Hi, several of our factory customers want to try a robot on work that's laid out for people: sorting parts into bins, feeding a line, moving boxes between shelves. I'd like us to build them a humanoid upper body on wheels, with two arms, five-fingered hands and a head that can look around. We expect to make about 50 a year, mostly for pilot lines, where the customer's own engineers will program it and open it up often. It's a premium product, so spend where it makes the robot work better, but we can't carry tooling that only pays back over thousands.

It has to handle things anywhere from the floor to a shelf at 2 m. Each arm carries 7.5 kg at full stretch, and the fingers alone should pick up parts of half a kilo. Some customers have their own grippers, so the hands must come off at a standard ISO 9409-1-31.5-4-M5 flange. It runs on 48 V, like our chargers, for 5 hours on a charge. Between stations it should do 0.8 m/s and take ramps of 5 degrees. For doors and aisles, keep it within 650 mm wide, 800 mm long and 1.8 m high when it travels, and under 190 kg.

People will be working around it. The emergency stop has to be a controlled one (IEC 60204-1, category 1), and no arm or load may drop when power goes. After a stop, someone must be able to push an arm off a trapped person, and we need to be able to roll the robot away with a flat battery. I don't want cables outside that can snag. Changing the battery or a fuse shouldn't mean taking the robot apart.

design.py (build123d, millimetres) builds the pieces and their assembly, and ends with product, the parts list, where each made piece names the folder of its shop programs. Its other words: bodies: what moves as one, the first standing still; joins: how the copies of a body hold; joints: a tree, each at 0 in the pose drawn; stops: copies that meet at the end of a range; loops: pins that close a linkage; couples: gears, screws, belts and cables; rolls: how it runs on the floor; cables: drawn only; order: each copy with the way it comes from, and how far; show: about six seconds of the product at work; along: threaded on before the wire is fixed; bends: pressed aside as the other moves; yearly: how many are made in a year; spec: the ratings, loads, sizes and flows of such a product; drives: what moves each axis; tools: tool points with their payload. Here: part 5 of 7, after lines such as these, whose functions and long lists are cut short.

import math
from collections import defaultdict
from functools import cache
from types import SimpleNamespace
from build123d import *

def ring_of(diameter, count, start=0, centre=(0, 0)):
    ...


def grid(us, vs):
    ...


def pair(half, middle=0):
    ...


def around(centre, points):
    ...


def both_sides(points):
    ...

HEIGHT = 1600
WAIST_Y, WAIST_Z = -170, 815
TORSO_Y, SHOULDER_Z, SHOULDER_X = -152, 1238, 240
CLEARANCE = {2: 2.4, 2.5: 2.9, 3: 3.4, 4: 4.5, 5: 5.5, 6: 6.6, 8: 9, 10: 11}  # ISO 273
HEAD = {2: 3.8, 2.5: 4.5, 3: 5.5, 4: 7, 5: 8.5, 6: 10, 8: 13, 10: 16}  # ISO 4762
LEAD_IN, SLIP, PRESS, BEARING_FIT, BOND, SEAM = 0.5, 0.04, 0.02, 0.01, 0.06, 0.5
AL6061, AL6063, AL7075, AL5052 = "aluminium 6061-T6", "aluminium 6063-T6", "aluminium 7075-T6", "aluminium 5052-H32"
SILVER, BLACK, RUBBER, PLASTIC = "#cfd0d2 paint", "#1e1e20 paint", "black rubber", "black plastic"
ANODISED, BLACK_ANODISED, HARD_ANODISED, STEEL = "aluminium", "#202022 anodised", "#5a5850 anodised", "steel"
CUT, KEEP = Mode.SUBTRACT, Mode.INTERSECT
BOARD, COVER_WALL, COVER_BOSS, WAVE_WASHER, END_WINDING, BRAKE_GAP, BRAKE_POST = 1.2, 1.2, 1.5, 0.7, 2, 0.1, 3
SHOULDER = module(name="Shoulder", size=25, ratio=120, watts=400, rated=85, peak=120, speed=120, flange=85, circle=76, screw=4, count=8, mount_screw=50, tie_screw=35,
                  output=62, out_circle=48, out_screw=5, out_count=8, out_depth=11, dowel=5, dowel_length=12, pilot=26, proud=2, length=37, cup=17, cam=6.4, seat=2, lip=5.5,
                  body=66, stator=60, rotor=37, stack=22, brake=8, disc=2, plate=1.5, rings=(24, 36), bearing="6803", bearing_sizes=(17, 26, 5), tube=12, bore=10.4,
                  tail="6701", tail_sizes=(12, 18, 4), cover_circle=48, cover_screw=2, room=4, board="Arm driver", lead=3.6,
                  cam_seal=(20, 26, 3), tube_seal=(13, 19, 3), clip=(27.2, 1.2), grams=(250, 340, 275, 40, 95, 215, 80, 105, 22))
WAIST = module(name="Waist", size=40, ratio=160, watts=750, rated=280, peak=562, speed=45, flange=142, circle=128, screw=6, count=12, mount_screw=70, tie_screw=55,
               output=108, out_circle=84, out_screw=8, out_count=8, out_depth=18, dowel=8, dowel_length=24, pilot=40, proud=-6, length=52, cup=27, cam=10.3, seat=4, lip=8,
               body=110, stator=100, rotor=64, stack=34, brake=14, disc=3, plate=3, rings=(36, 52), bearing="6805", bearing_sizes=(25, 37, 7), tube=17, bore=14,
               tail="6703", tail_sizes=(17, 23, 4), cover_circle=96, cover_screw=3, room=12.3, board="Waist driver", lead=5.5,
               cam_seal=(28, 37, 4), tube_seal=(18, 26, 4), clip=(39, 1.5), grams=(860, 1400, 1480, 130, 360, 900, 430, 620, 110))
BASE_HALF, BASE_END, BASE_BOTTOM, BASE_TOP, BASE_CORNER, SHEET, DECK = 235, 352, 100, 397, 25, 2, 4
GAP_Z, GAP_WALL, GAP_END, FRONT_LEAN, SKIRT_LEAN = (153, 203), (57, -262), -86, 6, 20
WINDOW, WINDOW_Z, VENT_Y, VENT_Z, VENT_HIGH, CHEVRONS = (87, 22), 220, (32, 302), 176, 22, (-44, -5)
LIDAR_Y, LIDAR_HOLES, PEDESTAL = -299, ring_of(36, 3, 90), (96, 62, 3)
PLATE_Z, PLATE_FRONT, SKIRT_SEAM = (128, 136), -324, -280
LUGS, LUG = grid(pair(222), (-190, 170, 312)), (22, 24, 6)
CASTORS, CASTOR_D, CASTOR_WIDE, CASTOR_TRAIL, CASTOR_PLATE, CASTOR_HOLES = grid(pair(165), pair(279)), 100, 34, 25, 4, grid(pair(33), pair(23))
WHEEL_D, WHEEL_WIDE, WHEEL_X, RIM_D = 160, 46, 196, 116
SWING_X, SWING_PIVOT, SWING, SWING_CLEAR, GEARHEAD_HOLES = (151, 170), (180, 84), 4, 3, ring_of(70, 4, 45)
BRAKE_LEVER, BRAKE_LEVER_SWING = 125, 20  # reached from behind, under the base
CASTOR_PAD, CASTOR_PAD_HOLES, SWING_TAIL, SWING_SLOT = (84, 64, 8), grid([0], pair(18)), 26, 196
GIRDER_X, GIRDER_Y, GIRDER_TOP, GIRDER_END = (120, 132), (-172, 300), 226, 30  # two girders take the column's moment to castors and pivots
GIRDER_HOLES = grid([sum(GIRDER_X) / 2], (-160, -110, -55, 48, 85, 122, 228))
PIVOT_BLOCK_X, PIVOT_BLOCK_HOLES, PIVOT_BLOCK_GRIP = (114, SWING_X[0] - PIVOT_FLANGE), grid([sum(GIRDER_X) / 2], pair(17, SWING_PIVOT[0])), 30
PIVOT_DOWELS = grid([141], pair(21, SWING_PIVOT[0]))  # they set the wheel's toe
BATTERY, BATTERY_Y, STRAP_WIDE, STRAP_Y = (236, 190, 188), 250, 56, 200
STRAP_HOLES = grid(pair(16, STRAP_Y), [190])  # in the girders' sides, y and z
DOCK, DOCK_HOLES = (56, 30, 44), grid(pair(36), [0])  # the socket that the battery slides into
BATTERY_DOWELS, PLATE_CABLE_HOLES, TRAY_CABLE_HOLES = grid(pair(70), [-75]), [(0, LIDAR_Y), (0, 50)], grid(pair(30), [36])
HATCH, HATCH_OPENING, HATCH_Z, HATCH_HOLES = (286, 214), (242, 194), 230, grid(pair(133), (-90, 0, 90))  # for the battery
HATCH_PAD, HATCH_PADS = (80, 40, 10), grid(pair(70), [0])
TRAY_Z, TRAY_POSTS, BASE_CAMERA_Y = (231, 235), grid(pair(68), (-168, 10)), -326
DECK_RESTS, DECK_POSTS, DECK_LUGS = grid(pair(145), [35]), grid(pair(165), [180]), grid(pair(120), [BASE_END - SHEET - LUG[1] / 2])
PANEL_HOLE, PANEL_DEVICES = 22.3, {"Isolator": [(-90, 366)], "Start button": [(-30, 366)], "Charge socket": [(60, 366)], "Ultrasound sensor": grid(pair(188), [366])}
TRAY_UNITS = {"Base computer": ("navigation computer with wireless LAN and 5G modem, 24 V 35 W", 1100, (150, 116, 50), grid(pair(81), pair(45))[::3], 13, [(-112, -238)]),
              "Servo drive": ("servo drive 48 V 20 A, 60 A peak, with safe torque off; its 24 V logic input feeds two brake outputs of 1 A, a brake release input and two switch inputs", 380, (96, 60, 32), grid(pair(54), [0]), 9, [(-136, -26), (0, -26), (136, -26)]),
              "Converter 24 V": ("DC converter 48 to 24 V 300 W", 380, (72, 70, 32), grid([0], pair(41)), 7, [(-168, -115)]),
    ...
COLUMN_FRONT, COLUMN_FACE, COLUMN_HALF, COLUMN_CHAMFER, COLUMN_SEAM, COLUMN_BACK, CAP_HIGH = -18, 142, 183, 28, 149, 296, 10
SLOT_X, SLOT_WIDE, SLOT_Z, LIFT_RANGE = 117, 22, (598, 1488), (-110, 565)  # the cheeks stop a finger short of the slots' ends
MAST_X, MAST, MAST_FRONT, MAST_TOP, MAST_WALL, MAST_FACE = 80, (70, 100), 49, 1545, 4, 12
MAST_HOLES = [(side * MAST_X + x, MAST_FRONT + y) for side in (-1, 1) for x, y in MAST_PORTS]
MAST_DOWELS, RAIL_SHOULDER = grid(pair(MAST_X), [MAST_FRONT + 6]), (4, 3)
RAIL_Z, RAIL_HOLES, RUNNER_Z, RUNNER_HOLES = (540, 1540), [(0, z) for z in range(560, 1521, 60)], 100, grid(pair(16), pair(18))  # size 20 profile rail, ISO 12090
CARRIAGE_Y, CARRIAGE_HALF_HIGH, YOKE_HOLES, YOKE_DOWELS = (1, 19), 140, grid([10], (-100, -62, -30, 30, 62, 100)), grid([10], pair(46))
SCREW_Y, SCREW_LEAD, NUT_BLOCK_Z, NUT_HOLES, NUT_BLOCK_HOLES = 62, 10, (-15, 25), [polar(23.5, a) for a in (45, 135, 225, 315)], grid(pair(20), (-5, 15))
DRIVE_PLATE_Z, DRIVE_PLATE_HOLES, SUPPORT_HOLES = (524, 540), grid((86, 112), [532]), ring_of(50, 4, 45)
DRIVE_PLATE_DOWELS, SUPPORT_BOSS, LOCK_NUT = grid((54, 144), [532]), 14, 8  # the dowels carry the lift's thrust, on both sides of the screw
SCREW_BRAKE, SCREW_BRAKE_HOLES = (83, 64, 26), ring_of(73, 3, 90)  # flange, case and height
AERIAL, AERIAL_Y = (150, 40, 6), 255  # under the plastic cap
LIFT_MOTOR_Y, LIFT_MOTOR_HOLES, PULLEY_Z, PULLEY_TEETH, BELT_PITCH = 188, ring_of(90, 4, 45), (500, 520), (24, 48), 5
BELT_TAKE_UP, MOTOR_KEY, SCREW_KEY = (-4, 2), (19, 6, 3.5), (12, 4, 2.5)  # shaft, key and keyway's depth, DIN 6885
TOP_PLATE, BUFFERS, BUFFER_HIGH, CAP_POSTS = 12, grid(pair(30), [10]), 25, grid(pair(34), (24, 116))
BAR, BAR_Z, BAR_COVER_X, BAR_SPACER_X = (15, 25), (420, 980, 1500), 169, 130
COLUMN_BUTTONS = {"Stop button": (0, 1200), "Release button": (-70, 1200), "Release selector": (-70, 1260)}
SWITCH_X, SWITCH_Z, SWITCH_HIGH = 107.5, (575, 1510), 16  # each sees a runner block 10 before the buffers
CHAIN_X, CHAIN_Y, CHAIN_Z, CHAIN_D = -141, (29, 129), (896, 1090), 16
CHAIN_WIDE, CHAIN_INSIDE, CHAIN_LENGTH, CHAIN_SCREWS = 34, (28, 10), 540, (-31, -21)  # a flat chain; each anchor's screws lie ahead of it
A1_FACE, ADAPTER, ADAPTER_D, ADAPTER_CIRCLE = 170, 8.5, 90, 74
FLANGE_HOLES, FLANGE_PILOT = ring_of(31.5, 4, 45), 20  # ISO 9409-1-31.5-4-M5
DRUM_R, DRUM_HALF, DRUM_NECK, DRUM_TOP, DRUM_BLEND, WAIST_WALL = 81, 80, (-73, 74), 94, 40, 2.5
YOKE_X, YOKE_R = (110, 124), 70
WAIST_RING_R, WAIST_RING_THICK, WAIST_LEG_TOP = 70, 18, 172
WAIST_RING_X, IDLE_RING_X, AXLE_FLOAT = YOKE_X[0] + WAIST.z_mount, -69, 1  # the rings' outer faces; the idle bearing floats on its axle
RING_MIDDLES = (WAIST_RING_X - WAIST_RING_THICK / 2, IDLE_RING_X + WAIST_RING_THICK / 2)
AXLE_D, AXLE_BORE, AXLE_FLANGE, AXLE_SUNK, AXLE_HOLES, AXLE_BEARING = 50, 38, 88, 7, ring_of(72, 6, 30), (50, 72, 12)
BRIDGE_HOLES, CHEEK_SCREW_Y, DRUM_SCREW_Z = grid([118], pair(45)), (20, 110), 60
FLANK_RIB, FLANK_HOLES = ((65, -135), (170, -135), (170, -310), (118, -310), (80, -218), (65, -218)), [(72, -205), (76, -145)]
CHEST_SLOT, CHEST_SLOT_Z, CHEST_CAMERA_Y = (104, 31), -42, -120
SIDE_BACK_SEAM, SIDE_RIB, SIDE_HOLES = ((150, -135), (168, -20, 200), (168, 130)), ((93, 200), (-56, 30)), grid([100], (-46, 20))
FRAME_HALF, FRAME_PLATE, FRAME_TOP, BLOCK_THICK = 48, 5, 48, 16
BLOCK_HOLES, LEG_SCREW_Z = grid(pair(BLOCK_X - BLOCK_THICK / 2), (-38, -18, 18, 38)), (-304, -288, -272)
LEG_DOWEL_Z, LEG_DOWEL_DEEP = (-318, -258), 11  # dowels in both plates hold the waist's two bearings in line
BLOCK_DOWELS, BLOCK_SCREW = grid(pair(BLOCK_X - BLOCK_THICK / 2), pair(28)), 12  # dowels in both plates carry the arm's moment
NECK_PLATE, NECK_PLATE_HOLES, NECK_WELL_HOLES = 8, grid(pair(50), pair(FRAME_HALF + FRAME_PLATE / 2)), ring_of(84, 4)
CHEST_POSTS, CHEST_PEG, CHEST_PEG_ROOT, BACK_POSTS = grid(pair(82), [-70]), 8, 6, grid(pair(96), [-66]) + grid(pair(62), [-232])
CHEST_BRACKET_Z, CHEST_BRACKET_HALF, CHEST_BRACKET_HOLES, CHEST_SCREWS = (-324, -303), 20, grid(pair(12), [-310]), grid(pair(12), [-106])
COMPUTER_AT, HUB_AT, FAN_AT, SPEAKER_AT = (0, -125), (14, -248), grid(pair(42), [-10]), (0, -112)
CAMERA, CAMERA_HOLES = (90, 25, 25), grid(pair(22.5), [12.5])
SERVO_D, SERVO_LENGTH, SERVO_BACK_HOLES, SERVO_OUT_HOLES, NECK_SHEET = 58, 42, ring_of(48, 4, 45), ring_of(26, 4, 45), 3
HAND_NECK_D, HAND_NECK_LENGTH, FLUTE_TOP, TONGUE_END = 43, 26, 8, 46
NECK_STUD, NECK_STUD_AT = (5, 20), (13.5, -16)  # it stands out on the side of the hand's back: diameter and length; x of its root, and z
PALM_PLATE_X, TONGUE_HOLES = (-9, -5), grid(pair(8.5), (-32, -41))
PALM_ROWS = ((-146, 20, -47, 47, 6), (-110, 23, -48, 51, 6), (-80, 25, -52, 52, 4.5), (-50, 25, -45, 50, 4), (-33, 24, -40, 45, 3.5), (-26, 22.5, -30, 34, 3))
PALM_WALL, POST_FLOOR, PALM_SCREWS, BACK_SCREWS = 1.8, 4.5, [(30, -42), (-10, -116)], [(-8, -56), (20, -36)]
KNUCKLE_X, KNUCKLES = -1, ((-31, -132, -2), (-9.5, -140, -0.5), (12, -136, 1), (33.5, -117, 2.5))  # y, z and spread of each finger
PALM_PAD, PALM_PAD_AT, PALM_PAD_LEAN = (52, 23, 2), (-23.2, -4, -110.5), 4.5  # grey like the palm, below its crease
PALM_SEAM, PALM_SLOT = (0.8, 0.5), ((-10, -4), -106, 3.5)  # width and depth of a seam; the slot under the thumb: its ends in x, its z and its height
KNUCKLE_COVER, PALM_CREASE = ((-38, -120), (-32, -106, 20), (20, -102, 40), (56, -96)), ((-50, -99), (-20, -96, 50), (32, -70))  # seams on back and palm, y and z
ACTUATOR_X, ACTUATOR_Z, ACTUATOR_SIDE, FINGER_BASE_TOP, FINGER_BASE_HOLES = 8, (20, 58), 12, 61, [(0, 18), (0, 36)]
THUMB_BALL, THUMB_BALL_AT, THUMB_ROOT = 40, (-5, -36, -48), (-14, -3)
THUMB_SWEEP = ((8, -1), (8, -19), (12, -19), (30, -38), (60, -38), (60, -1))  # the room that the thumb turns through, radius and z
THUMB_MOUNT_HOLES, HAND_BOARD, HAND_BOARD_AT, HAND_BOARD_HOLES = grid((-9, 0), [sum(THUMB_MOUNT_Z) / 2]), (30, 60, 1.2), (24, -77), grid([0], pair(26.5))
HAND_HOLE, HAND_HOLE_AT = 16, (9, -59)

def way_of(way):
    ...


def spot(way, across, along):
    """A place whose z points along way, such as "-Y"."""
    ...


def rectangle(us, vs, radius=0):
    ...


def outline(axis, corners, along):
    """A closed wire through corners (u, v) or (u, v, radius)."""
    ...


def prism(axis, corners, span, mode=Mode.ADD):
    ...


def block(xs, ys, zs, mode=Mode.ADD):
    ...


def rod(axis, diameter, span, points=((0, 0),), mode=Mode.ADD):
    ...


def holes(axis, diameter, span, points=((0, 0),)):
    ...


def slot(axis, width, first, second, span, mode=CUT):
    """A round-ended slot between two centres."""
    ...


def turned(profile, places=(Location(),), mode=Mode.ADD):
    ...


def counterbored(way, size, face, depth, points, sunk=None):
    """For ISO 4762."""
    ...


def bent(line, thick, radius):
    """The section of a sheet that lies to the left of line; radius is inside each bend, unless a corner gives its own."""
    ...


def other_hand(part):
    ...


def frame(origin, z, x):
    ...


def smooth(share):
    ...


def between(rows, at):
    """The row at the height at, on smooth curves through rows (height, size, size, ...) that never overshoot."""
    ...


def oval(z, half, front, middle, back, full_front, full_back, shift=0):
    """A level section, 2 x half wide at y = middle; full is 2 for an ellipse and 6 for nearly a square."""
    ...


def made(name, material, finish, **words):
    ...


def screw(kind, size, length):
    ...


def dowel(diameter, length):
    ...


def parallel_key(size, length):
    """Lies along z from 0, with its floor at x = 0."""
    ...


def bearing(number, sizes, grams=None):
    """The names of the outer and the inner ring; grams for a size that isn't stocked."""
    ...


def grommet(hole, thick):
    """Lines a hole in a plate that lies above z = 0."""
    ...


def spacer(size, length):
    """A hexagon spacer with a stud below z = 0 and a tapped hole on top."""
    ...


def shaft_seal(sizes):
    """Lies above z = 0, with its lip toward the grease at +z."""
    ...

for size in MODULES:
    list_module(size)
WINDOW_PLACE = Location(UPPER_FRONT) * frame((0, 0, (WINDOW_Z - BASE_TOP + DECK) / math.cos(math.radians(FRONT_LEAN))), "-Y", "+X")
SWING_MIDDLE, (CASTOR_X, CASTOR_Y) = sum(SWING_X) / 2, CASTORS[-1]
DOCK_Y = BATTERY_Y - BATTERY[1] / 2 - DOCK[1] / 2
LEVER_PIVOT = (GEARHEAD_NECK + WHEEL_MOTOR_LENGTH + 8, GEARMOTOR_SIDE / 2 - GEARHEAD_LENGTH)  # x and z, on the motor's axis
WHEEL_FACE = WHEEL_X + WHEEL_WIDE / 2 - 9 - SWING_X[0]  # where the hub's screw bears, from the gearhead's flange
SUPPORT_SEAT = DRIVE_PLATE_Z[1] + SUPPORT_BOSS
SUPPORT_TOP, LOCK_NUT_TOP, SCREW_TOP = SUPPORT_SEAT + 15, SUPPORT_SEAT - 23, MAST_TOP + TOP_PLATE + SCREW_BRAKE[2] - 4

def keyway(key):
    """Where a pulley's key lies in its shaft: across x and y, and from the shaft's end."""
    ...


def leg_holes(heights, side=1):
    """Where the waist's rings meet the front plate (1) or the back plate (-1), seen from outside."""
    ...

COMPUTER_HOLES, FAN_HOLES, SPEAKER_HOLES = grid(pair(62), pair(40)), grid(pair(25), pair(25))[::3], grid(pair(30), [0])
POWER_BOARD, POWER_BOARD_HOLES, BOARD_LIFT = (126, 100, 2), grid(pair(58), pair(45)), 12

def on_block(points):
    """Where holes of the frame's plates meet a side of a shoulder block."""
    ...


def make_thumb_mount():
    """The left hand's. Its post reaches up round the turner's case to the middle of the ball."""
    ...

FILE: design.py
@made("Right thumb mount", AL6061, BLACK_ANODISED)
def make_right_thumb_mount():
    return other_hand(make_thumb_mount())


def finger_holes():
    return [(y + rise * -math.sin(math.radians(spread)), z + rise * math.cos(math.radians(spread))) for y, z, spread in KNUCKLES for _, rise in FINGER_BASE_HOLES]


def knuckle_line(rise):
    """The stepped edge that lies rise above the knuckles, from the front to the back."""
    corners = [(-60, KNUCKLES[0][1] + rise)]
    for (y, z, _), (next_y, next_z, _) in zip(KNUCKLES, KNUCKLES[1:]):
        middle = (y + next_y) / 2 + (1 if next_z < z else -1) * 2
        corners += [(middle - 1.5, z + rise, 1.5), (middle + 1.5, next_z + rise, 1.5)]
    return corners + [(60, KNUCKLES[-1][1] + rise)]


@made("Palm plate", AL7075, BLACK_ANODISED)
def make_palm_plate():
    """Lies in x and y, which are the hand's y and z."""
    thick = PALM_PLATE_X[1] - PALM_PLATE_X[0]
    edge = knuckle_line(10)
    with BuildPart() as plate:
        prism("Z", [(-41, edge[0][1], 2), *edge[1:-1], (42, edge[-1][1], 2), (42, -46, 4), (24, -HAND_NECK_LENGTH - 1, 4), (-14, -HAND_NECK_LENGTH - 1, 2), (-14, -82, 3), (-41, -82, 3)], (0, thick))
        holes("Z", CLEARANCE[3], (0, thick), TONGUE_HOLES)
        holes("Z", 2.4, (0, thick), finger_holes())
        holes("Z", CLEARANCE[2.5], (0, thick), THUMB_MOUNT_HOLES)
        holes("Z", 3, (0, thick), around(HAND_BOARD_AT, HAND_BOARD_HOLES))
        holes("Z", 2.5, (0, thick), PALM_SCREWS + BACK_SCREWS)
        holes("Z", HAND_HOLE, (0, thick), [HAND_HOLE_AT])
    return plate.part

@made("Hand adapter", AL7075, SILVER)
def make_hand_adapter():
    with BuildPart() as adapter:
        turned([(8, 2.5), (FLANGE_PILOT - SLIP, 2.5, LEAD_IN), (FLANGE_PILOT - SLIP, 0), (HAND_NECK_D, 0, LEAD_IN), (HAND_NECK_D, -TONGUE_END), (8, -TONGUE_END)])
        block((-30, PALM_PLATE_X[1]), pair(30), (-TONGUE_END, -HAND_NECK_LENGTH), CUT)
        block((6, 30), pair(30), (-TONGUE_END, -HAND_NECK_LENGTH), CUT)
        for y in pair(21.5):
            block(pair(30), pair(8, y), (-TONGUE_END, -HAND_NECK_LENGTH), CUT)
        counterbored("-Z", 5, -HAND_NECK_LENGTH, HAND_NECK_LENGTH, FLANGE_HOLES, HAND_NECK_LENGTH - FLUTE_TOP)
        for inner, outer in zip(FLANGE_HOLES, ring_of(HAND_NECK_D + 10, 4, 45)):  # flutes, in which the screws' heads show
            slot("Z", HEAD[5] + 1, inner, outer, (-HAND_NECK_LENGTH, -FLUTE_TOP))
        holes("X", 3, (PALM_PLATE_X[1], 6), TONGUE_HOLES)
        holes("X", NECK_STUD[0] - PRESS, (NECK_STUD_AT[0] - 2, HAND_NECK_D), [(0, NECK_STUD_AT[1])])
    return adapter.part


@made("Hand board", "FR4", "green")
def make_hand_board():
    with BuildPart() as board:
        prism("Z", rectangle(pair(HAND_BOARD[0] / 2), pair(HAND_BOARD[1] / 2), 2), (0, HAND_BOARD[2]))
        holes("Z", 3.2, (0, HAND_BOARD[2]), HAND_BOARD_HOLES)
    return board.part


@cache
def palm_skin(wall):
    sections = []
    for z in (-146 - wall, -128, -110, -92, -74, -58, -45, -35, -29, -26 + wall / 10):
        half, front, back, full = between(PALM_ROWS, min(max(z, PALM_ROWS[0][0]), PALM_ROWS[-1][0]))
        inset = wall * (1 + 1.5 * smooth((z + 45) / 19))
        sections.append(oval(z, half - wall, front + inset, 0, back - inset, full, full))
    return Solid.make_loft(sections)


PALM_PAD_PLACE = Pos(*PALM_PAD_AT) * Rot(0, -PALM_PAD_LEAN, 0) * frame((0, 0, 0), "-X", "+Y")  # on the left hand


def palm_pad_outline():
    return outline("Z", rectangle(pair(PALM_PAD[0] / 2), pair(PALM_PAD[1] / 2), 6), 0)


@made("Palm pad", "rubber", "#c4c5c7 rubber")
def make_palm_pad():
    """The right hand's is turned over."""
    y, z = PALM_SCREWS[1]
    with BuildPart() as pad:
        extrude(Face(palm_pad_outline()), PALM_PAD[2], dir=(0, 0, 1))
        holes("Z", 6, (0, PALM_PAD[2]), [(y - PALM_PAD_AT[1], PALM_PAD_AT[2] - z)])  # for the palm's screw
    return pad.part


def palm_shell(side, rise, screws, seam):
    """side is 1 for the back of the left hand, -1 for its palm."""
    face = PALM_PLATE_X[side > 0]
    with BuildPart() as posts:
        rod("X", 7, sorted((face, side * 30)), screws)
        block(pair(30), pair(60), (-HAND_NECK_LENGTH - PALM_WALL - 0.4, -HAND_NECK_LENGTH - 0.4))
        add(palm_skin(PALM_WALL / 2), mode=KEEP)
    with BuildPart() as groove:
        prism("X", bent(seam, PALM_SEAM[0], 0), sorted((side * 10, side * 30)))
        add(palm_skin(PALM_SEAM[1]), mode=CUT)
    (first, last), z, high = PALM_SLOT
    with BuildPart() as shell:
        add(palm_skin(0))
        add(palm_skin(PALM_WALL), mode=CUT)
        add(posts.part)
        if side < 0:  # a flat bed for the pad
            add(PALM_PAD_PLACE * Solid.extrude(Face(palm_pad_outline()), (0, 0, -1.2)))
        add(groove.part, mode=CUT)
        slot("Y", high, (first, z), (last, z), (-60, -40))
        block(sorted((PALM_PLATE_X[0] + 2 + side * SEAM / 2, -side * 40)), pair(70), (-160, 0), CUT)
        block((PALM_PLATE_X[0] - 0.3, 6.3), (-14.5, 26), (-30, 0), CUT)
        prism("X", [*knuckle_line(rise), (60, -160), (-60, -160)], pair(30), CUT)
        with Locations(THUMB_BALL_AT):
            Sphere(THUMB_BALL / 2 + 0.8, mode=CUT)
            add(Solid.revolve(Face(outline("Y", THUMB_SWEEP, 0)), 165, Axis.Z), rotation=(0, 0, 150), mode=CUT)
        counterbored("+X" if side > 0 else "-X", 2.5, side * 30, abs(side * 30 - face), screws, abs(side * 30 - face) - POST_FLOOR)
    return shell.part


@made("Left hand back", "PA12", SILVER)
def make_left_hand_back():
    return palm_shell(1, -2, BACK_SCREWS, KNUCKLE_COVER)


@made("Left palm", "PA12", SILVER)
def make_left_palm():
    return palm_shell(-1, 9, PALM_SCREWS, PALM_CREASE)


@made("Right hand back", "PA12", SILVER)
def make_right_hand_back():
    return other_hand(make_left_hand_back())


@made("Right palm", "PA12", SILVER)
def make_right_palm():
    return other_hand(make_left_palm())


# ================================================================ Putting it together
PLACES, BODIES = defaultdict(list), defaultdict(list, base=[])
JOINS, JOINTS, STOPS, LOOPS, COUPLES, DRIVES, BENDS, TOOLS, WHEELS, CABLES, ORDER = ([] for _ in range(11))


class Bench:
    """Places copies in a frame, on a body, and notes each step of the order."""

    def __init__(self, frame, body, steps, name=None):
        self.frame, self.body, self.steps, self.name = frame, body, steps, name

    def on(self, place=Location(), body=None):
        return Bench(self.frame * place, body or self.body, self.steps, self.name)

    def aside(self, name):
        return Bench(self.frame, self.body, [], name)

    def at(self, *xyz):
        return [round(v, 5) for v in (self.frame * Pos(*xyz)).position]

    def toward(self, way):
        return [round(v, 6) for v in (self.frame * Pos(way_of(way))).position - self.frame.position]

    def place(self, piece, place=Location(), body=None):
        PLACES[piece].append(self.frame * place)
        copy = f"{piece}-{len(PLACES[piece])}"
        BODIES[body or self.body].append(copy)
        return copy

    def step(self, copies, way=None, travel=None, **words):
        """Several ways, each with its travel, lead from the place outward."""
        if isinstance(travel, tuple):
            words["path"] = [[round(v * far, 3) for v in self.toward(leg)] for leg, far in zip(way, travel)]
        elif way:
            words.update({"from": self.toward(way), "travel": travel})
        self.steps.append({"put": list(copies), **words})
        return copies

    def put(self, piece, way=None, travel=None, place=Location(), body=None, **joins):
        """One copy; joins such as glue=other name what holds it."""
        copy, = self.step([self.place(piece, place, body)], way, travel)
        JOINS.extend([copy, other, kind] for kind, others in joins.items() for other in ([others] if isinstance(others, str) else others))
        return copy

    def several(self, piece, way, travel, places):
        return self.step([self.place(piece, place) for place in places], way, travel)

    def unit(self, parts, way=None, travel=None, place=Location()):
        """The parts (piece, body) of one bought unit."""
        return self.step([self.place(piece, place, body) for piece, body in parts], way, travel)

    def screws(self, kind, size, length, way, face, points, well=10):
        return self.several(screw(kind, size, length), way, length + well, [spot(way, p, face) for p in points])

    def mount(self, group, way=None, travel=None):
        self.steps.append({"group": group.name, "steps": group.steps})
        self.step(["@" + group.name], way, travel)

    def joint(self, name, parent, child, way, at=(0, 0, 0), kind="hinge", **words):
        JOINTS.append({"name": name, "type": kind, "on": parent, "moves": child, "at": self.at(*at), "axis": self.toward(way), **words})

    def path(self, *spots, body=None):
        return [(body or self.body, Vector(self.at(*p))) for p in spots]

    def row(self, across, *spots):
        """The corners of a lead whose cores lie side by side along across."""
        return [(*corner, Vector(self.toward(across))) for corner in self.path(*spots)]


def drive(joint, by, rated, peak, speed, brake=False):
    DRIVES.append({"joint": joint, "by": list(by), "rated": rated, "peak": peak, "speed": speed, "brake": brake})


def cable(diameter, corners, finish=RUBBER):
    """A cable along corners (body, point), each rounded to a little over three diameters."""
    ways = [(b[1] - a[1]).normalized() for a, b in zip(corners, corners[1:])]
    through = [(*corners[0], ways[0])]
    for (body, here), before, after in zip(corners[1:], ways, ways[1:]):
        reach = 3.1 * diameter * math.tan(math.radians(before.get_angle(after)) / 2)
        through += [(body, here - before * reach, before), (body, here + after * reach, after)]
    through.append((*corners[-1], ways[-1]))
    kept = [t for k, t in enumerate(through) if not k or (t[1] - through[k - 1][1]).dot(t[2]) > 0.5]
    CABLES.append({"d": diameter, "finish": finish, "through": [[body, [round(v, 2) for v in here], [round(v, 4) for v in way]] for body, here, way in kept]})


def lead(core, corners, starts=((), (), ())):
    """Supply, return and the bus's twisted pair along corners (body, point, across); each may have a start of its own."""
    spread = [corners[0][2]]
    for *_, across in corners[1:]:
        spread.append(across * math.copysign(1, across.dot(spread[-1])))
    for k, finish in enumerate(("red rubber", RUBBER, "blue rubber")):
        cable(core, [*starts[k], *((body, here + across * ((k - 1) * core)) for (body, here, _), across in zip(corners, spread))], finish)


def loom(core, first, corners, last):
    """Eight cores, from their contacts in first to those in last. Between them they lie four by two along corners (body, point, across)."""
    middle = lambda ends: sum((end[-1][1] for end in ends), Vector()) / len(ends)
    spots, spread, frames = [middle(first), *(corner[1] for corner in corners), middle(last)], corners[0][2], []
    for back, (body, here, across), on in zip(spots, corners, spots[2:]):
        before, after = (here - back).normalized(), (on - here).normalized()
        across = (across - before * across.dot(before)).normalized()
        across *= math.copysign(1, across.dot(spread))
        mitre = (before + after).normalized()
        frames.append((body, here, [way - before * (way.dot(mitre) / before.dot(mitre)) for way in (across, before.cross(across))]))
        spread = across - mitre * (2 * across.dot(mitre))
    for k, finish in enumerate(("red rubber",) * 3 + (RUBBER,) * 3 + ("blue rubber",) * 2):
        bundle = [(body, here + (across * (k // 2 - 1.5) + up * (k % 2 - 0.5)) * core) for body, here, (across, up) in frames]
        cable(core, [*first[k], *bundle, *last[k][::-1]], finish)


def build_module(bench, m, joint, fixed, output, clock=0):
    """One joint module, built aside; its housing goes with the body fixed, its output ring, turned by clock, with the body output."""
    part, rotor = lambda name: f"{m.name} {name}", f"{joint} rotor"
    whole, spindle, middle, front, back = (bench.on(body=fixed).aside(f"{joint} {name}") for name in ("module", "spindle", "seat", "gear", "cover"))
    outer, inner = bearing(m.bearing, m.bearing_sizes)
    reach = 10 - m.z_end

    housing = whole.put(part("housing"))
    stator = whole.put(part("stator"), "+Z", reach, glue=housing)
    whole.put(part("wave washer"), "+Z", reach)

    shaft = spindle.put(part("rotor shaft"), body=rotor)
    magnets = spindle.put(part("rotor"), "-Z", reach, body=rotor, glue=shaft)
    spindle.put(part("brake hub"), "+Z", reach, body=rotor, press=shaft)
    JOINS.append([spindle.unit([(outer, fixed), (inner, rotor)], "-Z", reach, Pos(0, 0, m.z_rear))[1], shaft, "press"])
    whole.mount(spindle, "+Z", reach)

    holder = middle.put(part("seat"))
    JOINS.append([middle.unit([(outer, fixed), (inner, rotor)], "+Z", 20, Pos(0, 0, m.z_front))[1], shaft, "press"])
    middle.put(part("shim"), "+Z", 20)
    middle.put(part("retaining ring"), "+Z", 20, snap=holder)
    middle.put(shaft_seal(m.cam_seal), "+Z", 20, Pos(0, 0, m.z_seal), press=holder)
    JOINS.append([middle.unit(((part("brake magnet"), fixed), (part("brake disc"), rotor)), "-Z", reach)[0], holder, "glue"])
    whole.mount(middle, "+Z", reach)
    # The wave generator is pressed on while it lies bare and the shaft's far end stands on the anvil; the rest of the gear then slides over it.
    cam = whole.put(part("wave generator"), "+Z", reach, body=rotor, press=shaft)
    whole.put(shaft_seal(m.tube_seal), "+Z", 20, Pos(0, 0, m.z_top), rotor, press=cam)
    reducer = (("output ring", output), ("flexspline", output), ("bearing ring", fixed), ("circular spline", fixed), ("lip seal", fixed))
    gear = [*front.step([front.place(part(name), Rot(0, 0, clock * (body == output)), body) for name, body in reducer]), cam]
    # Tube and dowel are pressed in while the cup is open: the output ring stands on a hollow anvil inside it, so the crossed-roller bearing takes no force.
    tube = front.put(part("cable tube"), "+Z", reach, body=output, press=gear[0])
    front.put(dowel(m.dowel, m.dowel_length), "+Z", 20, Rot(0, 0, clock) * Pos(*m.dowel_holes[0], -1.5 * m.dowel), output, press=gear[0])
    whole.mount(front, "+Z", reach)
    whole.screws("ISO4762", m.screw, m.tie_screw, "+Z", m.z_tie, m.tie_holes)

    whole.put(part("motor encoder ring"), "-Z", 30, body=rotor, glue=shaft)
    whole.put(part("output encoder ring"), "-Z", 30, body=output, glue=tube)
    whole.put(m.board, "-Z", 30, Pos(0, 0, m.z_back) * Rot(180, 0, 0))
    cover = back.put(part("cover"))
    tail = back.unit(zip(bearing(m.tail, m.tail_sizes, m.tube / 6), (fixed, output)), "+Z", 20, Pos(0, 0, m.z_tail))
    JOINS.append([tail[0], cover, "glue"])  # it slides on the tube, so that cover and board come off with the three screws
    whole.mount(back, "-Z", 30)
    whole.screws("ISO4762", m.cover_screw, {2: 6, 3: 8}[m.cover_screw], "-Z", m.z_board - COVER_BOSS, m.cover_holes)

    bench.joint(rotor, fixed, rotor, "+Z")
    drive(joint, (stator, magnets), m.rated, m.peak, m.speed, brake=True)
    whole.m, whole.gear = m, gear
    return whole


def gear_up(module, joint, sense):
    """sense is 1 where a positive move of the joint turns the output positively about the module's z."""
    COUPLES.append({"follows": f"{joint} rotor", "drive": joint, "ratio": -sense * module.m.ratio, "between": [module.gear[5], module.gear[1]], "unit": True})


def bolt_in(link, module, way="+Z", travel=120):
    """The module goes into its link from the output side."""
    m, bench = module.m, Bench(module.frame, module.body, link.steps)
    bench.mount(module, way, travel)
    bench.screws("ISO4762", m.screw, m.mount_screw, "+Z", m.z_ring, m.mount_holes)


def bolt_on(link, module, wall, length, well=10):
    """The link, wall thick, is screwed to the output ring."""
    Bench(module.frame, link.body, link.steps).screws("ISO10642", module.m.out_screw, length, "+Z", wall, module.m.out_holes, well)


def fit_in_panel(bench, piece):
    bench.put(piece, "+Z", 40)
    bench.put("Panel nut", "-Z", 32, Pos(0, 0, -SHEET))


def fit_castor(castor, name):
    fork, wheel, axle = f"{name} castor", f"{name} castor wheel", (0, -CASTOR_TRAIL, CASTOR_D / 2)
    parts = castor.step([castor.place("Castor plate"), castor.place("Castor fork", body=fork), castor.place("Castor wheel", Pos(*axle), wheel)], "-Z", 30)
    castor.screws("ISO7380", 8, 12, "-Z", PLATE_Z[0] - CASTOR_PLATE, CASTOR_HOLES)
    castor.joint(fork, castor.body, fork, "+Z", (0, 0, PLATE_Z[0] - 15))
    Bench(Location(), fork, []).joint(wheel, fork, wheel, "+X", castor.at(*axle))
    WHEELS.append([wheel, parts[2]])


def build_wheel(base, side, name):
    out, inward = ("+X", "-X")[::side]
    arm, wheel, release = f"{name} swing arm", f"{name} wheel", f"{name} brake lever"
    drive_unit = base.on(body=arm).aside(f"{name} wheel drive")
    swing = drive_unit.put("Swing arm", place=frame((min(side * x for x in SWING_X), 0, 0), "+X", "+Y"))
    drive_unit.put("Pivot bush", inward, 30, spot(out, SWING_PIVOT, side * SWING_X[0]), press=swing)
    tail = drive_unit.on(Pos(side * CASTOR_X, CASTOR_Y))
    pad = tail.put("Castor pad", "-Z", 20, Pos(0, 0, PLATE_Z[0]) * Rot(0, 0, 90 - 90 * side))
    tail.screws("ISO10642", 8, 20, "-Z", PLATE_Z[0], around((side * (SWING_MIDDLE - CASTOR_X), 0), CASTOR_PAD_HOLES))
    shaft = drive_unit.on(frame((side * SWING_X[0], 0, WHEEL_D / 2), out, "+Y"))
    *motor, lever = shaft.unit((("Wheel motor case", arm), ("Wheel motor shaft", wheel), ("Wheel brake lever", release)), "-Z", 70)
    shaft.screws("ISO4762", 5, 25, "+Z", SWING_X[1] - SWING_X[0], GEARHEAD_HOLES)
    shaft.body = wheel
    shaft.put(parallel_key(5, 16), "+X", 10, Pos(4, 0, 28), press=motor[1])
    tyre = shaft.put("Tyre", "+Z", 60, glue=shaft.put("Wheel hub", "+Z", 50))
    shaft.put("Hub washer", "+Z", 20, Pos(0, 0, WHEEL_FACE))
    shaft.screws("ISO4762", 5, 12, "+Z", WHEEL_FACE + 2, [(0, 0)])

    base.mount(drive_unit, "-Z", 100)
    base.put("Pivot screw", out, 50, spot(out, SWING_PIVOT, side * PIVOT_BLOCK_X[1]))
    fit_castor(base.on(Pos(side * CASTOR_X, CASTOR_Y) * Rot(0, 0, 180), arm), f"rear {name}")
    base.joint(f"{name} suspension", "base", arm, "+X", (side * SWING_MIDDLE, *SWING_PIVOT), range=pair(SWING))
    STOPS.append({"joint": f"{name} suspension", "at": -SWING, "between": [swing, "Base plate-1"]})
    STOPS.append({"joint": f"{name} suspension", "at": SWING, "between": [pad, f"Base girder-{1 if side > 0 else 2}"]})
    shaft.joint(release, arm, release, "+Y", (LEVER_PIVOT[0], 0, LEVER_PIVOT[1]), range=(0, BRAKE_LEVER_SWING), holds_by=[lever, motor[0]])
    STOPS.extend({"joint": release, "at": end, "between": [lever, motor[0]]} for end in (0, BRAKE_LEVER_SWING))
    base.joint(wheel, arm, wheel, "+X", (side * SWING_X[0], 0, WHEEL_D / 2))
    drive(wheel, motor, 22, 50, 720, brake=True)
    WHEELS.append([wheel, tyre])


def build_shell(base):
    """Welded by TIG from inside, dressed and painted; then the small parts go in."""
    shell = base.aside("base shell")
    sides = shell.put("Base shell")
    rear = shell.put("Rear panel", "+Y", 30, weld=sides)
    skirt = shell.put("Skirt", "-Y", 30, weld=sides)
    floor = shell.put("Gap floor", "-Z", 70, Pos(0, 0, GAP_Z[0] - SHEET), weld=[sides, skirt])
    wall = shell.put("Gap wall", "+Z", 260, weld=floor)
    shell.put("Gap ceiling", "+Z", 210, Pos(0, 0, GAP_Z[1]), weld=[sides, wall])
    JOINS.extend([lug, sides, "weld"] for lug in shell.several("Shell lug", "-Z", 50, [Pos(*p, PLATE_Z[1]) for p in LUGS]))
    JOINS.extend([lug, rear, "weld"] for lug in shell.several("Shell lug", "+Z", 20, [Pos(*p, BASE_TOP - DECK - LUG[2]) for p in DECK_LUGS]))
    JOINS.extend([nut, rear, "press"] for nut in shell.several("Clinch nut", "-Y", 10, [spot("-Y", p, BASE_END - SHEET) for p in around((0, HATCH_Z), HATCH_HOLES)]))
    for side in (1, -1):
        shell.put("Side grille", (-side, 0, 0), 20, frame((side * (BASE_HALF - 1.5 * SHEET) - SHEET / 2, 0, VENT_Z), "+X", "+Y"), glue=sides)
    shell.on(WINDOW_PLACE).put("Camera window", "-Z", 15, glue=sides)
    lidar = shell.on(Pos(0, LIDAR_Y, GAP_Z[0]))
    lidar.put("Lidar pedestal", "-Y", 100)
    lidar.put("Lidar", "-Y", 100, Pos(0, 0, PEDESTAL[2]))
    lidar.screws("ISO7380", 3, 10, "-Z", -SHEET, LIDAR_HOLES)
    for piece, places in PANEL_DEVICES.items():
        for place in places:
            fit_in_panel(shell.on(spot("+Y", place, BASE_END)), piece)
    base.mount(shell, "+Z", 260)
    base.screws("ISO4762", 5, 14, "-Z", PLATE_Z[0], LUGS)


def build_base(base):
    plate = base.put("Base plate", place=Pos(0, 0, PLATE_Z[0]))
    for place in PLATE_CABLE_HOLES:
        base.put(grommet(30, PLATE_Z[1] - PLATE_Z[0]), "+Z", 20, Pos(*place, PLATE_Z[0]), snap=plate)
    for side, name in ((1, "left"), (-1, "right")):
        fit_castor(base.on(Pos(side * CASTOR_X, -CASTOR_Y)), f"front {name}")
        base.put("Base girder", "+Z", 30, frame((min(side * x for x in GIRDER_X), 0, 0), "+X", "+Y"))
        base.screws("ISO4762", 8, 20, "-Z", PLATE_Z[0], [(side * x, y) for x, y in GIRDER_HOLES])
        for x, y in PIVOT_DOWELS:
            base.put(dowel(6, 16), "-Z", 20, spot("-Z", (side * x, y), PLATE_Z[1]), press=plate)
        base.put("Pivot block", "-Z", 30, Pos(0, SWING_PIVOT[0]) * Rot(0, 0, 90 - 90 * side) * Pos(0, -SWING_PIVOT[0]))
        base.screws("ISO4762", 8, 50, "-Z", PLATE_Z[0] - PIVOT_BLOCK_GRIP, [(side * x, y) for x, y in PIVOT_BLOCK_HOLES], 40)
    for place in MAST_DOWELS + around((0, BATTERY_Y), BATTERY_DOWELS):
        base.put(dowel(8, 18), "+Z", 20, Pos(*place, PLATE_Z[0]), press=plate)
    base.put("Battery socket", "+Z", 30, Pos(0, DOCK_Y, PLATE_Z[1]))
    base.screws("ISO4762", 6, 14, "+Z", PLATE_Z[1] + 6, around((0, DOCK_Y), DOCK_HOLES))
    base.put("Battery strap", "+Z", 60)
    for way, side in (("+X", 1), ("-X", -1)):
        base.screws("ISO4762", 6, 12, way, side * (GIRDER_X[1] + SHEET), STRAP_HOLES)
    base.several(spacer(6, TRAY_Z[0] - PLATE_Z[1]), "+Z", 20, [Pos(*p, PLATE_Z[1]) for p in TRAY_POSTS])
    base.several(spacer(6, BASE_TOP - DECK - PLATE_Z[1]), "+Z", 20, [Pos(*p, PLATE_Z[1]) for p in DECK_RESTS + DECK_POSTS])
    build_shell(base)

    tray = base.on(Pos(0, 0, TRAY_Z[1])).aside("electrics")
    sheet = tray.put("Electrics tray", place=Pos(0, 0, TRAY_Z[0] - TRAY_Z[1]))
    for place in TRAY_CABLE_HOLES:  # these grip the wheels' cables
        tray.put(grommet(10, TRAY_Z[1] - TRAY_Z[0]), "+Z", 10, Pos(*place, TRAY_Z[0] - TRAY_Z[1]), snap=sheet)
    for piece, (*_, ears, _, places) in TRAY_UNITS.items():
        tray.several(piece, "+Z", 30, [Pos(*p) for p in places])
    tray.screws("ISO4762", 4, 8, "+Z", 3, [p for *_, ears, _, places in TRAY_UNITS.values() for at in places for p in around(at, ears)])
    tray.put("Depth camera", "-Z", 20, Pos(0, BASE_CAMERA_Y, TRAY_Z[0] - TRAY_Z[1]) * Rot(0, 180, 0))
    tray.screws("ISO7380", 3, 8, "+Z", 0, around((0, BASE_CAMERA_Y), CAMERA_HOLES))
    base.mount(tray, "+Z", 200)
    base.screws("ISO4762", 6, 12, "+Z", TRAY_Z[1], TRAY_POSTS)


def lay_deck(base):
    base.put("Deck", "-Y", 2 * BASE_END + 20, Pos(0, 0, BASE_TOP - DECK))
    base.screws("ISO7380", 6, 12, "+Z", BASE_TOP, DECK_POSTS)
    base.put("Rear deck", "+Y", 100, Pos(0, 0, BASE_TOP - DECK))
    base.screws("ISO10642", 5, 10, "+Z", BASE_TOP, DECK_LUGS)


def fit_battery(base):
    """It goes in last, through its hatch; the dowels guide its plug into the socket, which carries all its leads."""
    base.put("Battery", "+Y", 240, Pos(0, BATTERY_Y, PLATE_Z[1]))
    door = base.on(frame((0, BASE_END, HATCH_Z), "+Y", "+X")).aside("battery hatch")
    hatch = door.put("Battery hatch")
    for place in HATCH_PADS:
        door.put("Hatch pad", "-Z", 10, Pos(*place), glue=hatch)
    base.mount(door, "+Y", 40)
    base.screws("ISO7380", 4, 6, "+Y", BASE_END + SHEET, around((0, HATCH_Z), HATCH_HOLES))


def build_lift_drive(base):
    lift = base.aside("lift drive")
    low, top = DRIVE_PLATE_Z
    plate, half = lift.put("Lift drive plate"), MAST_X - MAST[0] / 2
    for way, side in (("+X", 1), ("-X", -1)):
        for place in DRIVE_PLATE_DOWELS:
            lift.put(dowel(6, 16), way, 20, spot(way, place, side * (half - 10)), press=plate)
    buffers = lift.several("Buffer", "+Z", 20, [Pos(*p, top) for p in BUFFERS])
    axis, motor_axis = lift.on(Pos(0, SCREW_Y)), lift.on(Pos(0, LIFT_MOTOR_Y))
    support = axis.unit((("Fixed support case", "base"), ("Fixed support ring", "lift screw")), "+Z", 30, Pos(0, 0, SUPPORT_SEAT))
    axis.screws("ISO4762", 5, 25, "+Z", SUPPORT_TOP, SUPPORT_HOLES)
    spindle, nut = axis.step([axis.place("Ball screw", body="lift screw"), axis.place("Ball nut", Pos(0, 0, WAIST_Z), "carriage")], "+Z", 90)
    JOINS.append([support[1], spindle, "press"])
    axis.put("Lock nut", "-Z", 40, Pos(0, 0, LOCK_NUT_TOP), "lift screw")
    lift.put("Nut block", "+Z", 800, Pos(0, 0, WAIST_Z), "carriage")
    axis.on(body="carriage").screws("ISO4762", 6, 20, "-Z", WAIST_Z + NUT_BLOCK_Z[0] - 10, NUT_HOLES)
    motor = motor_axis.unit((("Lift motor case", "base"), ("Lift motor rotor", "lift motor")), "+Z", 50, Pos(0, 0, top))
    motor_axis.several("Motor nut", "-Z", 10, [frame((*p, low + 6), "-Z", "+Y") for p in LIFT_MOTOR_HOLES])
    motor_axis.screws("ISO4762", 6, 25, "+Z", top + 8, LIFT_MOTOR_HOLES)
    pulleys = []
    for bench, piece, body, shaft, key in ((axis, "Screw pulley", "lift screw", spindle, SCREW_KEY), (motor_axis, "Motor pulley", "lift motor", motor[1], MOTOR_KEY)):
        (floor, _), _, (start, end) = keyway(key)
        bench.put(parallel_key(key[1], end - start), "+X", 10, Pos(floor, 0, PULLEY_Z[0] + start), body, press=shaft)
        pulleys.append(bench.put(piece, "-Z", 30, body=body))
        bench.put(screw("ISO4026", 4, 5), "+X", 45, spot("+X", (0, sum(PULLEY_Z) / 2), floor + key[1] + 5), body)
        bench.joint(body, "base", body, "+Z", (0, 0, top))
    belt, = lift.step([lift.place("Belt")], in_place="wound")  # an endless belt: it goes on with its pulleys, with the motor slid in, and is then tightened
    COUPLES.append({"follows": "lift screw", "drive": "lift", "ratio": -360 / SCREW_LEAD, "between": [spindle, nut], "unit": True})
    COUPLES.append({"follows": "lift motor", "drive": "lift screw", "between": pulleys[::-1], "belt": belt})
    drive("lift", motor, 1500, 3000, 200, brake=True)
    return lift, spindle, buffers[0]

def build_column(base):
    column = base.aside("column")
    lift, spindle, lower = build_lift_drive(base)
    column.mount(lift)
    masts = [column.on(Pos(side * MAST_X, MAST_FRONT)) for side in (1, -1)]
    for mast, piece, side, way in zip(masts, ("Left mast", "Right mast"), (1, -1), ("+X", "-X")):
        mast.put(piece, way, 30)
        column.screws("ISO4762", 6, 16, way, side * (MAST_X - MAST[0] / 2 + MAST_WALL), DRIVE_PLATE_HOLES, 80)
        mast.put("Rail", "-Y", 30)
        mast.screws("ISO4762", 5, 20, "-Y", -9, RAIL_HOLES)
        for z in pair(RUNNER_Z, WAIST_Z):
            mast.put("Runner block", "+Z", 900, Pos(0, 0, z), "carriage")
    column.several("Limit switch", "-Y", 20, [Pos(SWITCH_X, MAST_FRONT, z) for z in SWITCH_Z])
    column.screws("ISO4762", 3, 20, "-Y", MAST_FRONT - SWITCH_HIGH, [(SWITCH_X, z + rise) for z in SWITCH_Z for rise in pair(8)])

    head = column.on(Pos(0, 0, MAST_TOP)).aside("column top")
    plate = head.put("Column top plate")
    for place in MAST_DOWELS:
        head.put(dowel(8, 18), "-Z", 20, Pos(*place, -8), press=plate)
    upper = head.several("Buffer", "-Z", 20, [spot("-Z", p, 0) for p in BUFFERS])[0]
    support = head.unit((("Floating support case", "base"), ("Floating support ring", "lift screw")), "-Z", 20, Pos(0, SCREW_Y) * Rot(180, 0, 0))
    head.screws("ISO4762", 5, 18, "-Z", -8, around((0, SCREW_Y), SUPPORT_HOLES))
    column.mount(head, "+Z", 70)
    JOINS.append([support[1], spindle, "press"])  # a light fit, kept by the support's circlip
    column.screws("ISO4762", 10, 30, "+Z", MAST_TOP + TOP_PLATE, MAST_HOLES)
    axis, ((floor, _), _, (start, end)) = column.on(Pos(0, SCREW_Y)), keyway(SCREW_KEY)
    axis.put(parallel_key(SCREW_KEY[1], end - start), "+X", 10, Pos(floor, 0, SCREW_TOP - end), "lift screw", press=spindle)
    axis.unit((("Screw brake case", "base"), ("Screw brake disc", "lift screw")), "+Z", 40, Pos(0, 0, MAST_TOP + TOP_PLATE))
    axis.screws("ISO4762", 4, 12, "+Z", MAST_TOP + TOP_PLATE + 4, SCREW_BRAKE_HOLES, 30)

    moving = column.on(Pos(0, 0, WAIST_Z), "carriage")
    carriage = moving.put("Carriage", "-Y", 30)
    moving.screws("ISO4762", 5, 16, "-Y", CARRIAGE_Y[0] + 8, [p for at in grid(pair(MAST_X), pair(RUNNER_Z)) for p in around(at, RUNNER_HOLES)])
    moving.screws("ISO4762", 8, 20, "-Y", CARRIAGE_Y[0] + 8.5, NUT_BLOCK_HOLES)
    yokes = []
    for piece, side, way in (("Drive yoke", 1, "+X"), ("Idle yoke", -1, "-X")):
        for place in YOKE_DOWELS:
            moving.put(dowel(8, 24), way, 30, spot(way, place, side * (YOKE_X[0] - 14)), press=carriage)
        yokes.append(moving.put(piece, way, 30, Pos(side * YOKE_X[1], WAIST_Y) * Rot(0, 90 - 90 * side, 0)))
        moving.screws("ISO4762", 8, 30, way, side * YOKE_X[1], YOKE_HOLES)
    for piece, body, y, z, face in (("Moving chain anchor", "carriage", CHAIN_Y[0], CHAIN_Z[0], YOKE_X[1]), ("Fixed chain anchor", "base", CHAIN_Y[1], CHAIN_Z[1], MAST_X + MAST[0] / 2)):
        column.put(piece, "-X", 20, Pos(CHAIN_X, y, z), body)
        column.on(body=body).screws("ISO7380", 4, 10, "-X", -face - 5, around((y, z), grid(CHAIN_SCREWS, [0])))
    rear = MAST_FRONT + MAST[1]
    column.several("Cross bar", "+Y", 100, [Pos(0, rear, z) for z in BAR_Z])
    column.screws("ISO4762", 6, 22, "+Y", rear + BAR[0], grid(pair(MAST_X), BAR_Z))
    base.mount(column, "+Z", 280)
    base.screws("ISO7380", 10, 30, "-Z", PLATE_Z[0], MAST_HOLES)
    for side, name in ((1, "left"), (-1, "right")):  # the motors lie under the masts' screws
        build_wheel(base, side, name)
    base.joint("lift", "base", "carriage", "+Z", (MAST_X, MAST_FRONT - 12, WAIST_Z), "slide", range=LIFT_RANGE, after={"left elbow": 90, "right elbow": 90})  # hanging hands would meet the deck
    STOPS.extend({"joint": "lift", "at": end, "between": [carriage, buffer]} for end, buffer in zip(LIFT_RANGE, (lower, upper)))

    front = base.aside("column front")
    cover = front.put("Column front cover")
    JOINS.extend([nut, cover, "press"] for nut in front.several("Clinch nut", "-Y", 10, [spot("-Y", p, COLUMN_SEAM - SHEET) for p in grid(pair(BAR_COVER_X), BAR_Z)]))
    for piece, x, yoke_copy in zip(("Left foot corner", "Right foot corner"), (SLOT_X, -SLOT_X), yokes):
        front.put(piece, "-Y", 70, glue=cover)
        BENDS.append([front.put("Slot brush", "+Y", 20, Pos(x), glue=cover), yoke_copy])
    base.mount(front, "-Y", 420)
    base.screws("ISO4762", 4, 20, "+Y", rear + BAR[0], grid(pair(BAR_COVER_X), BAR_Z))
    lay_deck(base)
    base.several(spacer(5, COLUMN_BACK - SHEET - rear - BAR[0]), "+Y", 20, [spot("+Y", p, rear + BAR[0]) for p in grid(pair(BAR_SPACER_X), BAR_Z)])
    back = base.aside("column back")
    back.put("Column rear cover")
    for piece, place in COLUMN_BUTTONS.items():
        fit_in_panel(back.on(spot("+Y", place, COLUMN_BACK)), piece)
    base.mount(back, "+Y", 170)
    base.screws("ISO7380", 5, 10, "+Y", COLUMN_BACK, grid(pair(BAR_SPACER_X), BAR_Z))
    roof = base.aside("column roof")
    roof.put("Aerial", "-Z", 20, Pos(0, AERIAL_Y, HEIGHT - 3), glue=roof.put("Column cap"))
    base.mount(roof, "+Z", 60)
    base.screws("ISO4762", 4, 14, "+Z", MAST_TOP + TOP_PLATE + 5, CAP_POSTS)
    waist = base.on(Pos(0, WAIST_Y, WAIST_Z), "carriage")
    waist.put("Waist bridge", "-Y", 240)
    for side, way in ((1, "+X"), (-1, "-X")):
        waist.screws("TAPPING", 3.9, 19, way, side * (YOKE_X[1] - 6), BRIDGE_HOLES)


def fit_board(bench, piece, points, thick, lift=BOARD_LIFT):
    """A board on spacers; the bench's z = 0 is the face that carries it."""
    bench.several(spacer(3, lift), "+Z", 15, [Pos(*p) for p in points])
    board = bench.put(piece, "+Z", 25, Pos(0, 0, lift))
    bench.screws("ISO7380", 3, 5, "+Z", lift + thick, points)
    return board


def build_torso(bench):
    """Waist drum, frame, electronics, shells, neck and head, built aside."""
    torso = Bench(Pos(0, TORSO_Y, SHOULDER_Z), "torso", [], "torso")
    waist = Bench(Pos(0, WAIST_Y, WAIST_Z), "torso", torso.steps)
    outside = FRAME_HALF + FRAME_PLATE
    front, back = torso.on(frame((0, -outside, 0), "-Y", "+X")), torso.on(frame((0, outside, 0), "+Y", "-X"))

    front.put("Front frame plate", place=Pos(0, 0, -FRAME_PLATE))
    rings = []
    for piece, x in zip(("Waist drive ring", "Waist idle ring"), RING_MIDDLES):
        leg = torso.aside(piece.lower())
        rings.append(leg.put(piece, place=Pos(x - WAIST_RING_THICK / 2, WAIST_Y - TORSO_Y, WAIST_Z - SHOULDER_Z)))
        for way, side in (("-Y", -1), ("+Y", 1)):
            for z in LEG_DOWEL_Z:
                leg.put(dowel(6, 16), way, 20, spot(way, (x, z), side * (FRAME_HALF - LEG_DOWEL_DEEP)), press=rings[-1])
        torso.mount(leg, "+Y", 30)
    firsts = [Bench(shoulder_frame(side), "torso", torso.steps).on(frame((A1_FACE - SHOULDER_X, 0, 0), "+X", "+Y")) for side in (1, -1)]
    for first, hand in zip(firsts, ("left", "right")):
        pinned = first.on(Pos(0, 0, SHOULDER.z_mount)).aside(f"{hand} shoulder block")
        holder = pinned.put("Shoulder block")
        for way, floor in zip(("-X", "+X"), pair(FRAME_HALF - LEG_DOWEL_DEEP)):
            for place in on_block(BLOCK_DOWELS):
                pinned.put(dowel(6, 16), way, 20, spot(way, place, floor), press=holder)
        torso.mount(pinned, "+Y", 30)
    for side in (front, back):
        if side is back:
            back.put("Back frame plate", "+Z", 30, Pos(0, 0, -FRAME_PLATE))
        side.screws("ISO4762", 8, 20, "+Z", 0, leg_holes(LEG_SCREW_Z, 1 if side is front else -1))
        side.screws("ISO7380", 5, BLOCK_SCREW, "+Z", 0, BLOCK_HOLES)
    waist.put("Waist drum", "-Z", 200)
    waist.screws("ISO7380", 4, 12, "+Y", DRUM_NECK[1], grid(RING_MIDDLES, [DRUM_SCREW_Z]))
    pitch = build_module(waist.on(frame((YOKE_X[0], 0, 0), "+X", "+Y")), WAIST, "waist pitch", "torso", "carriage")
    bolt_in(waist, pitch, travel=160)
    support = waist.unit(zip(bearing("6910", AXLE_BEARING, 130), ("torso", "carriage")), "-X", 60, frame((IDLE_RING_X, 0, 0), "+X", "+Y"))
    JOINS.append([support[0], rings[1], "glue"])
    modules = [build_module(first, SHOULDER, f"{hand} shoulder pitch", "torso", f"{hand} shoulder") for first, hand in zip(firsts, ("left", "right"))]
    for module in modules:
        bolt_in(torso, module)

    front.put("Perception computer", "+Z", 30, Pos(*COMPUTER_AT))
    front.screws("ISO4762", 4, 8, "+Z", 3, around(COMPUTER_AT, COMPUTER_HOLES))
    torso.put("Chest bracket", "-Y", 30)
    front.screws("ISO7380", 4, 8, "+Z", SHEET, CHEST_BRACKET_HOLES)
    fit_board(front.on(Pos(*HUB_AT)), "Power board", POWER_BOARD_HOLES, POWER_BOARD[2])
    back.put("Speaker", "+Z", 30, Pos(*SPEAKER_AT))
    back.screws("ISO4762", 3, 8, "+Z", 3, around(SPEAKER_AT, SPEAKER_HOLES))
    back.several("Fan", "+Z", 30, [Pos(*p) for p in FAN_AT])
    back.screws("ISO4762", 4, 20, "+Z", 15, [p for fan in FAN_AT for p in around(fan, FAN_HOLES)])

    neck = torso.on(Pos(0, 0, FRAME_TOP)).aside("neck base")
    neck.put("Neck plate")
    yaw = neck.unit((("Neck servo case", "torso"), ("Neck servo output", "neck")), "+Z", 30, Pos(0, 0, NECK_PLATE))
    neck.screws("ISO4762", 3, 12, "-Z", 0, SERVO_BACK_HOLES)
    torso.mount(neck, "+Z", 30)
    neck.steps = torso.steps
    neck.screws("ISO4762", 2.5, 12, "+Z", NECK_PLATE, NECK_PLATE_HOLES)

    for hand, way in (("Left", "+X"), ("Right", "-X")):
        torso.put(f"{hand} side panel", ("+Y", way), (3.5, 120))
        torso.put(f"{hand} flank", way, 120)
    back.screws("ISO4762", 4, 8, "+Z", 3, both_sides(FLANK_HOLES + SIDE_HOLES))
    torso.put("Back shell", "+Y", 130)
    torso.screws("ISO4762", 4, 10, "+Y", outside + 5, BACK_POSTS)
    torso.put("Top shell", "+Z", 150)
    torso.screws("ISO4762", 4, 10, "+Z", FRAME_TOP + NECK_PLATE + 3, NECK_WELL_HOLES[1::2])
    build_head(torso, yaw)

    bench.mount(torso, ("-X", "-Y"), (14, 300))  # in between the yokes, then sideways until the output's dowel is home in the drive yoke
    yokes = Bench(waist.frame, "carriage", bench.steps)
    yokes.put("Waist pilot", "+X", 40, spot("+X", (0, 0), YOKE_X[1]), glue="Drive yoke-1")
    bolt_on(yokes, pitch, YOKE_X[1] - YOKE_X[0], 30)
    axle = yokes.on(frame((-YOKE_X[1], 0, 0), "-X", "+Y"))
    axle.put("Waist axle", "+Z", 100)
    axle.screws("ISO10642", 5, 14, "+Z", 0, AXLE_HOLES)
    for name, way, side in (("Left waist cheek", "+X", 1), ("Right waist cheek", "-X", -1)):
        yokes.put(name, way, 60)
        yokes.screws("ISO4762", 4, 12, "-Z", 6 - DRUM_R, grid([side * sum(YOKE_X) / 2], CHEEK_SCREW_Y))
    yokes.joint("waist pitch", "carriage", "torso", "+X", (YOKE_X[0], 0, 0), range=(0, 90))
    gear_up(pitch, "waist pitch", -1)
    wire_module(pitch)
    wire_torso(torso, pitch)
    return torso, modules


def fit_chest(torso):
    """It goes on when the robot is whole and wired, and so comes off without moving any joint."""
    chest = torso.aside("chest")
    shell = chest.put("Chest shell")
    for place in CHEST_SCREWS:
        chest.put("Chest insert", "-Z", 20, spot("-Z", place, CHEST_BRACKET_Z[0] + SHEET), press=shell)
    shelf = chest.on(Pos(0, CHEST_CAMERA_Y, CHEST_SLOT_Z - CAMERA[2] / 2))
    shelf.put("Depth camera", "+Y", 40)
    shelf.screws("ISO7380", 3, 8, "-Z", -5, CAMERA_HOLES)
    torso.mount(chest, "-Y", 160)
    JOINS.append([shell, "Front frame plate-1", "snap"])
    torso.screws("ISO4762", 4, 10, "-Z", CHEST_BRACKET_Z[0], CHEST_SCREWS, 30)
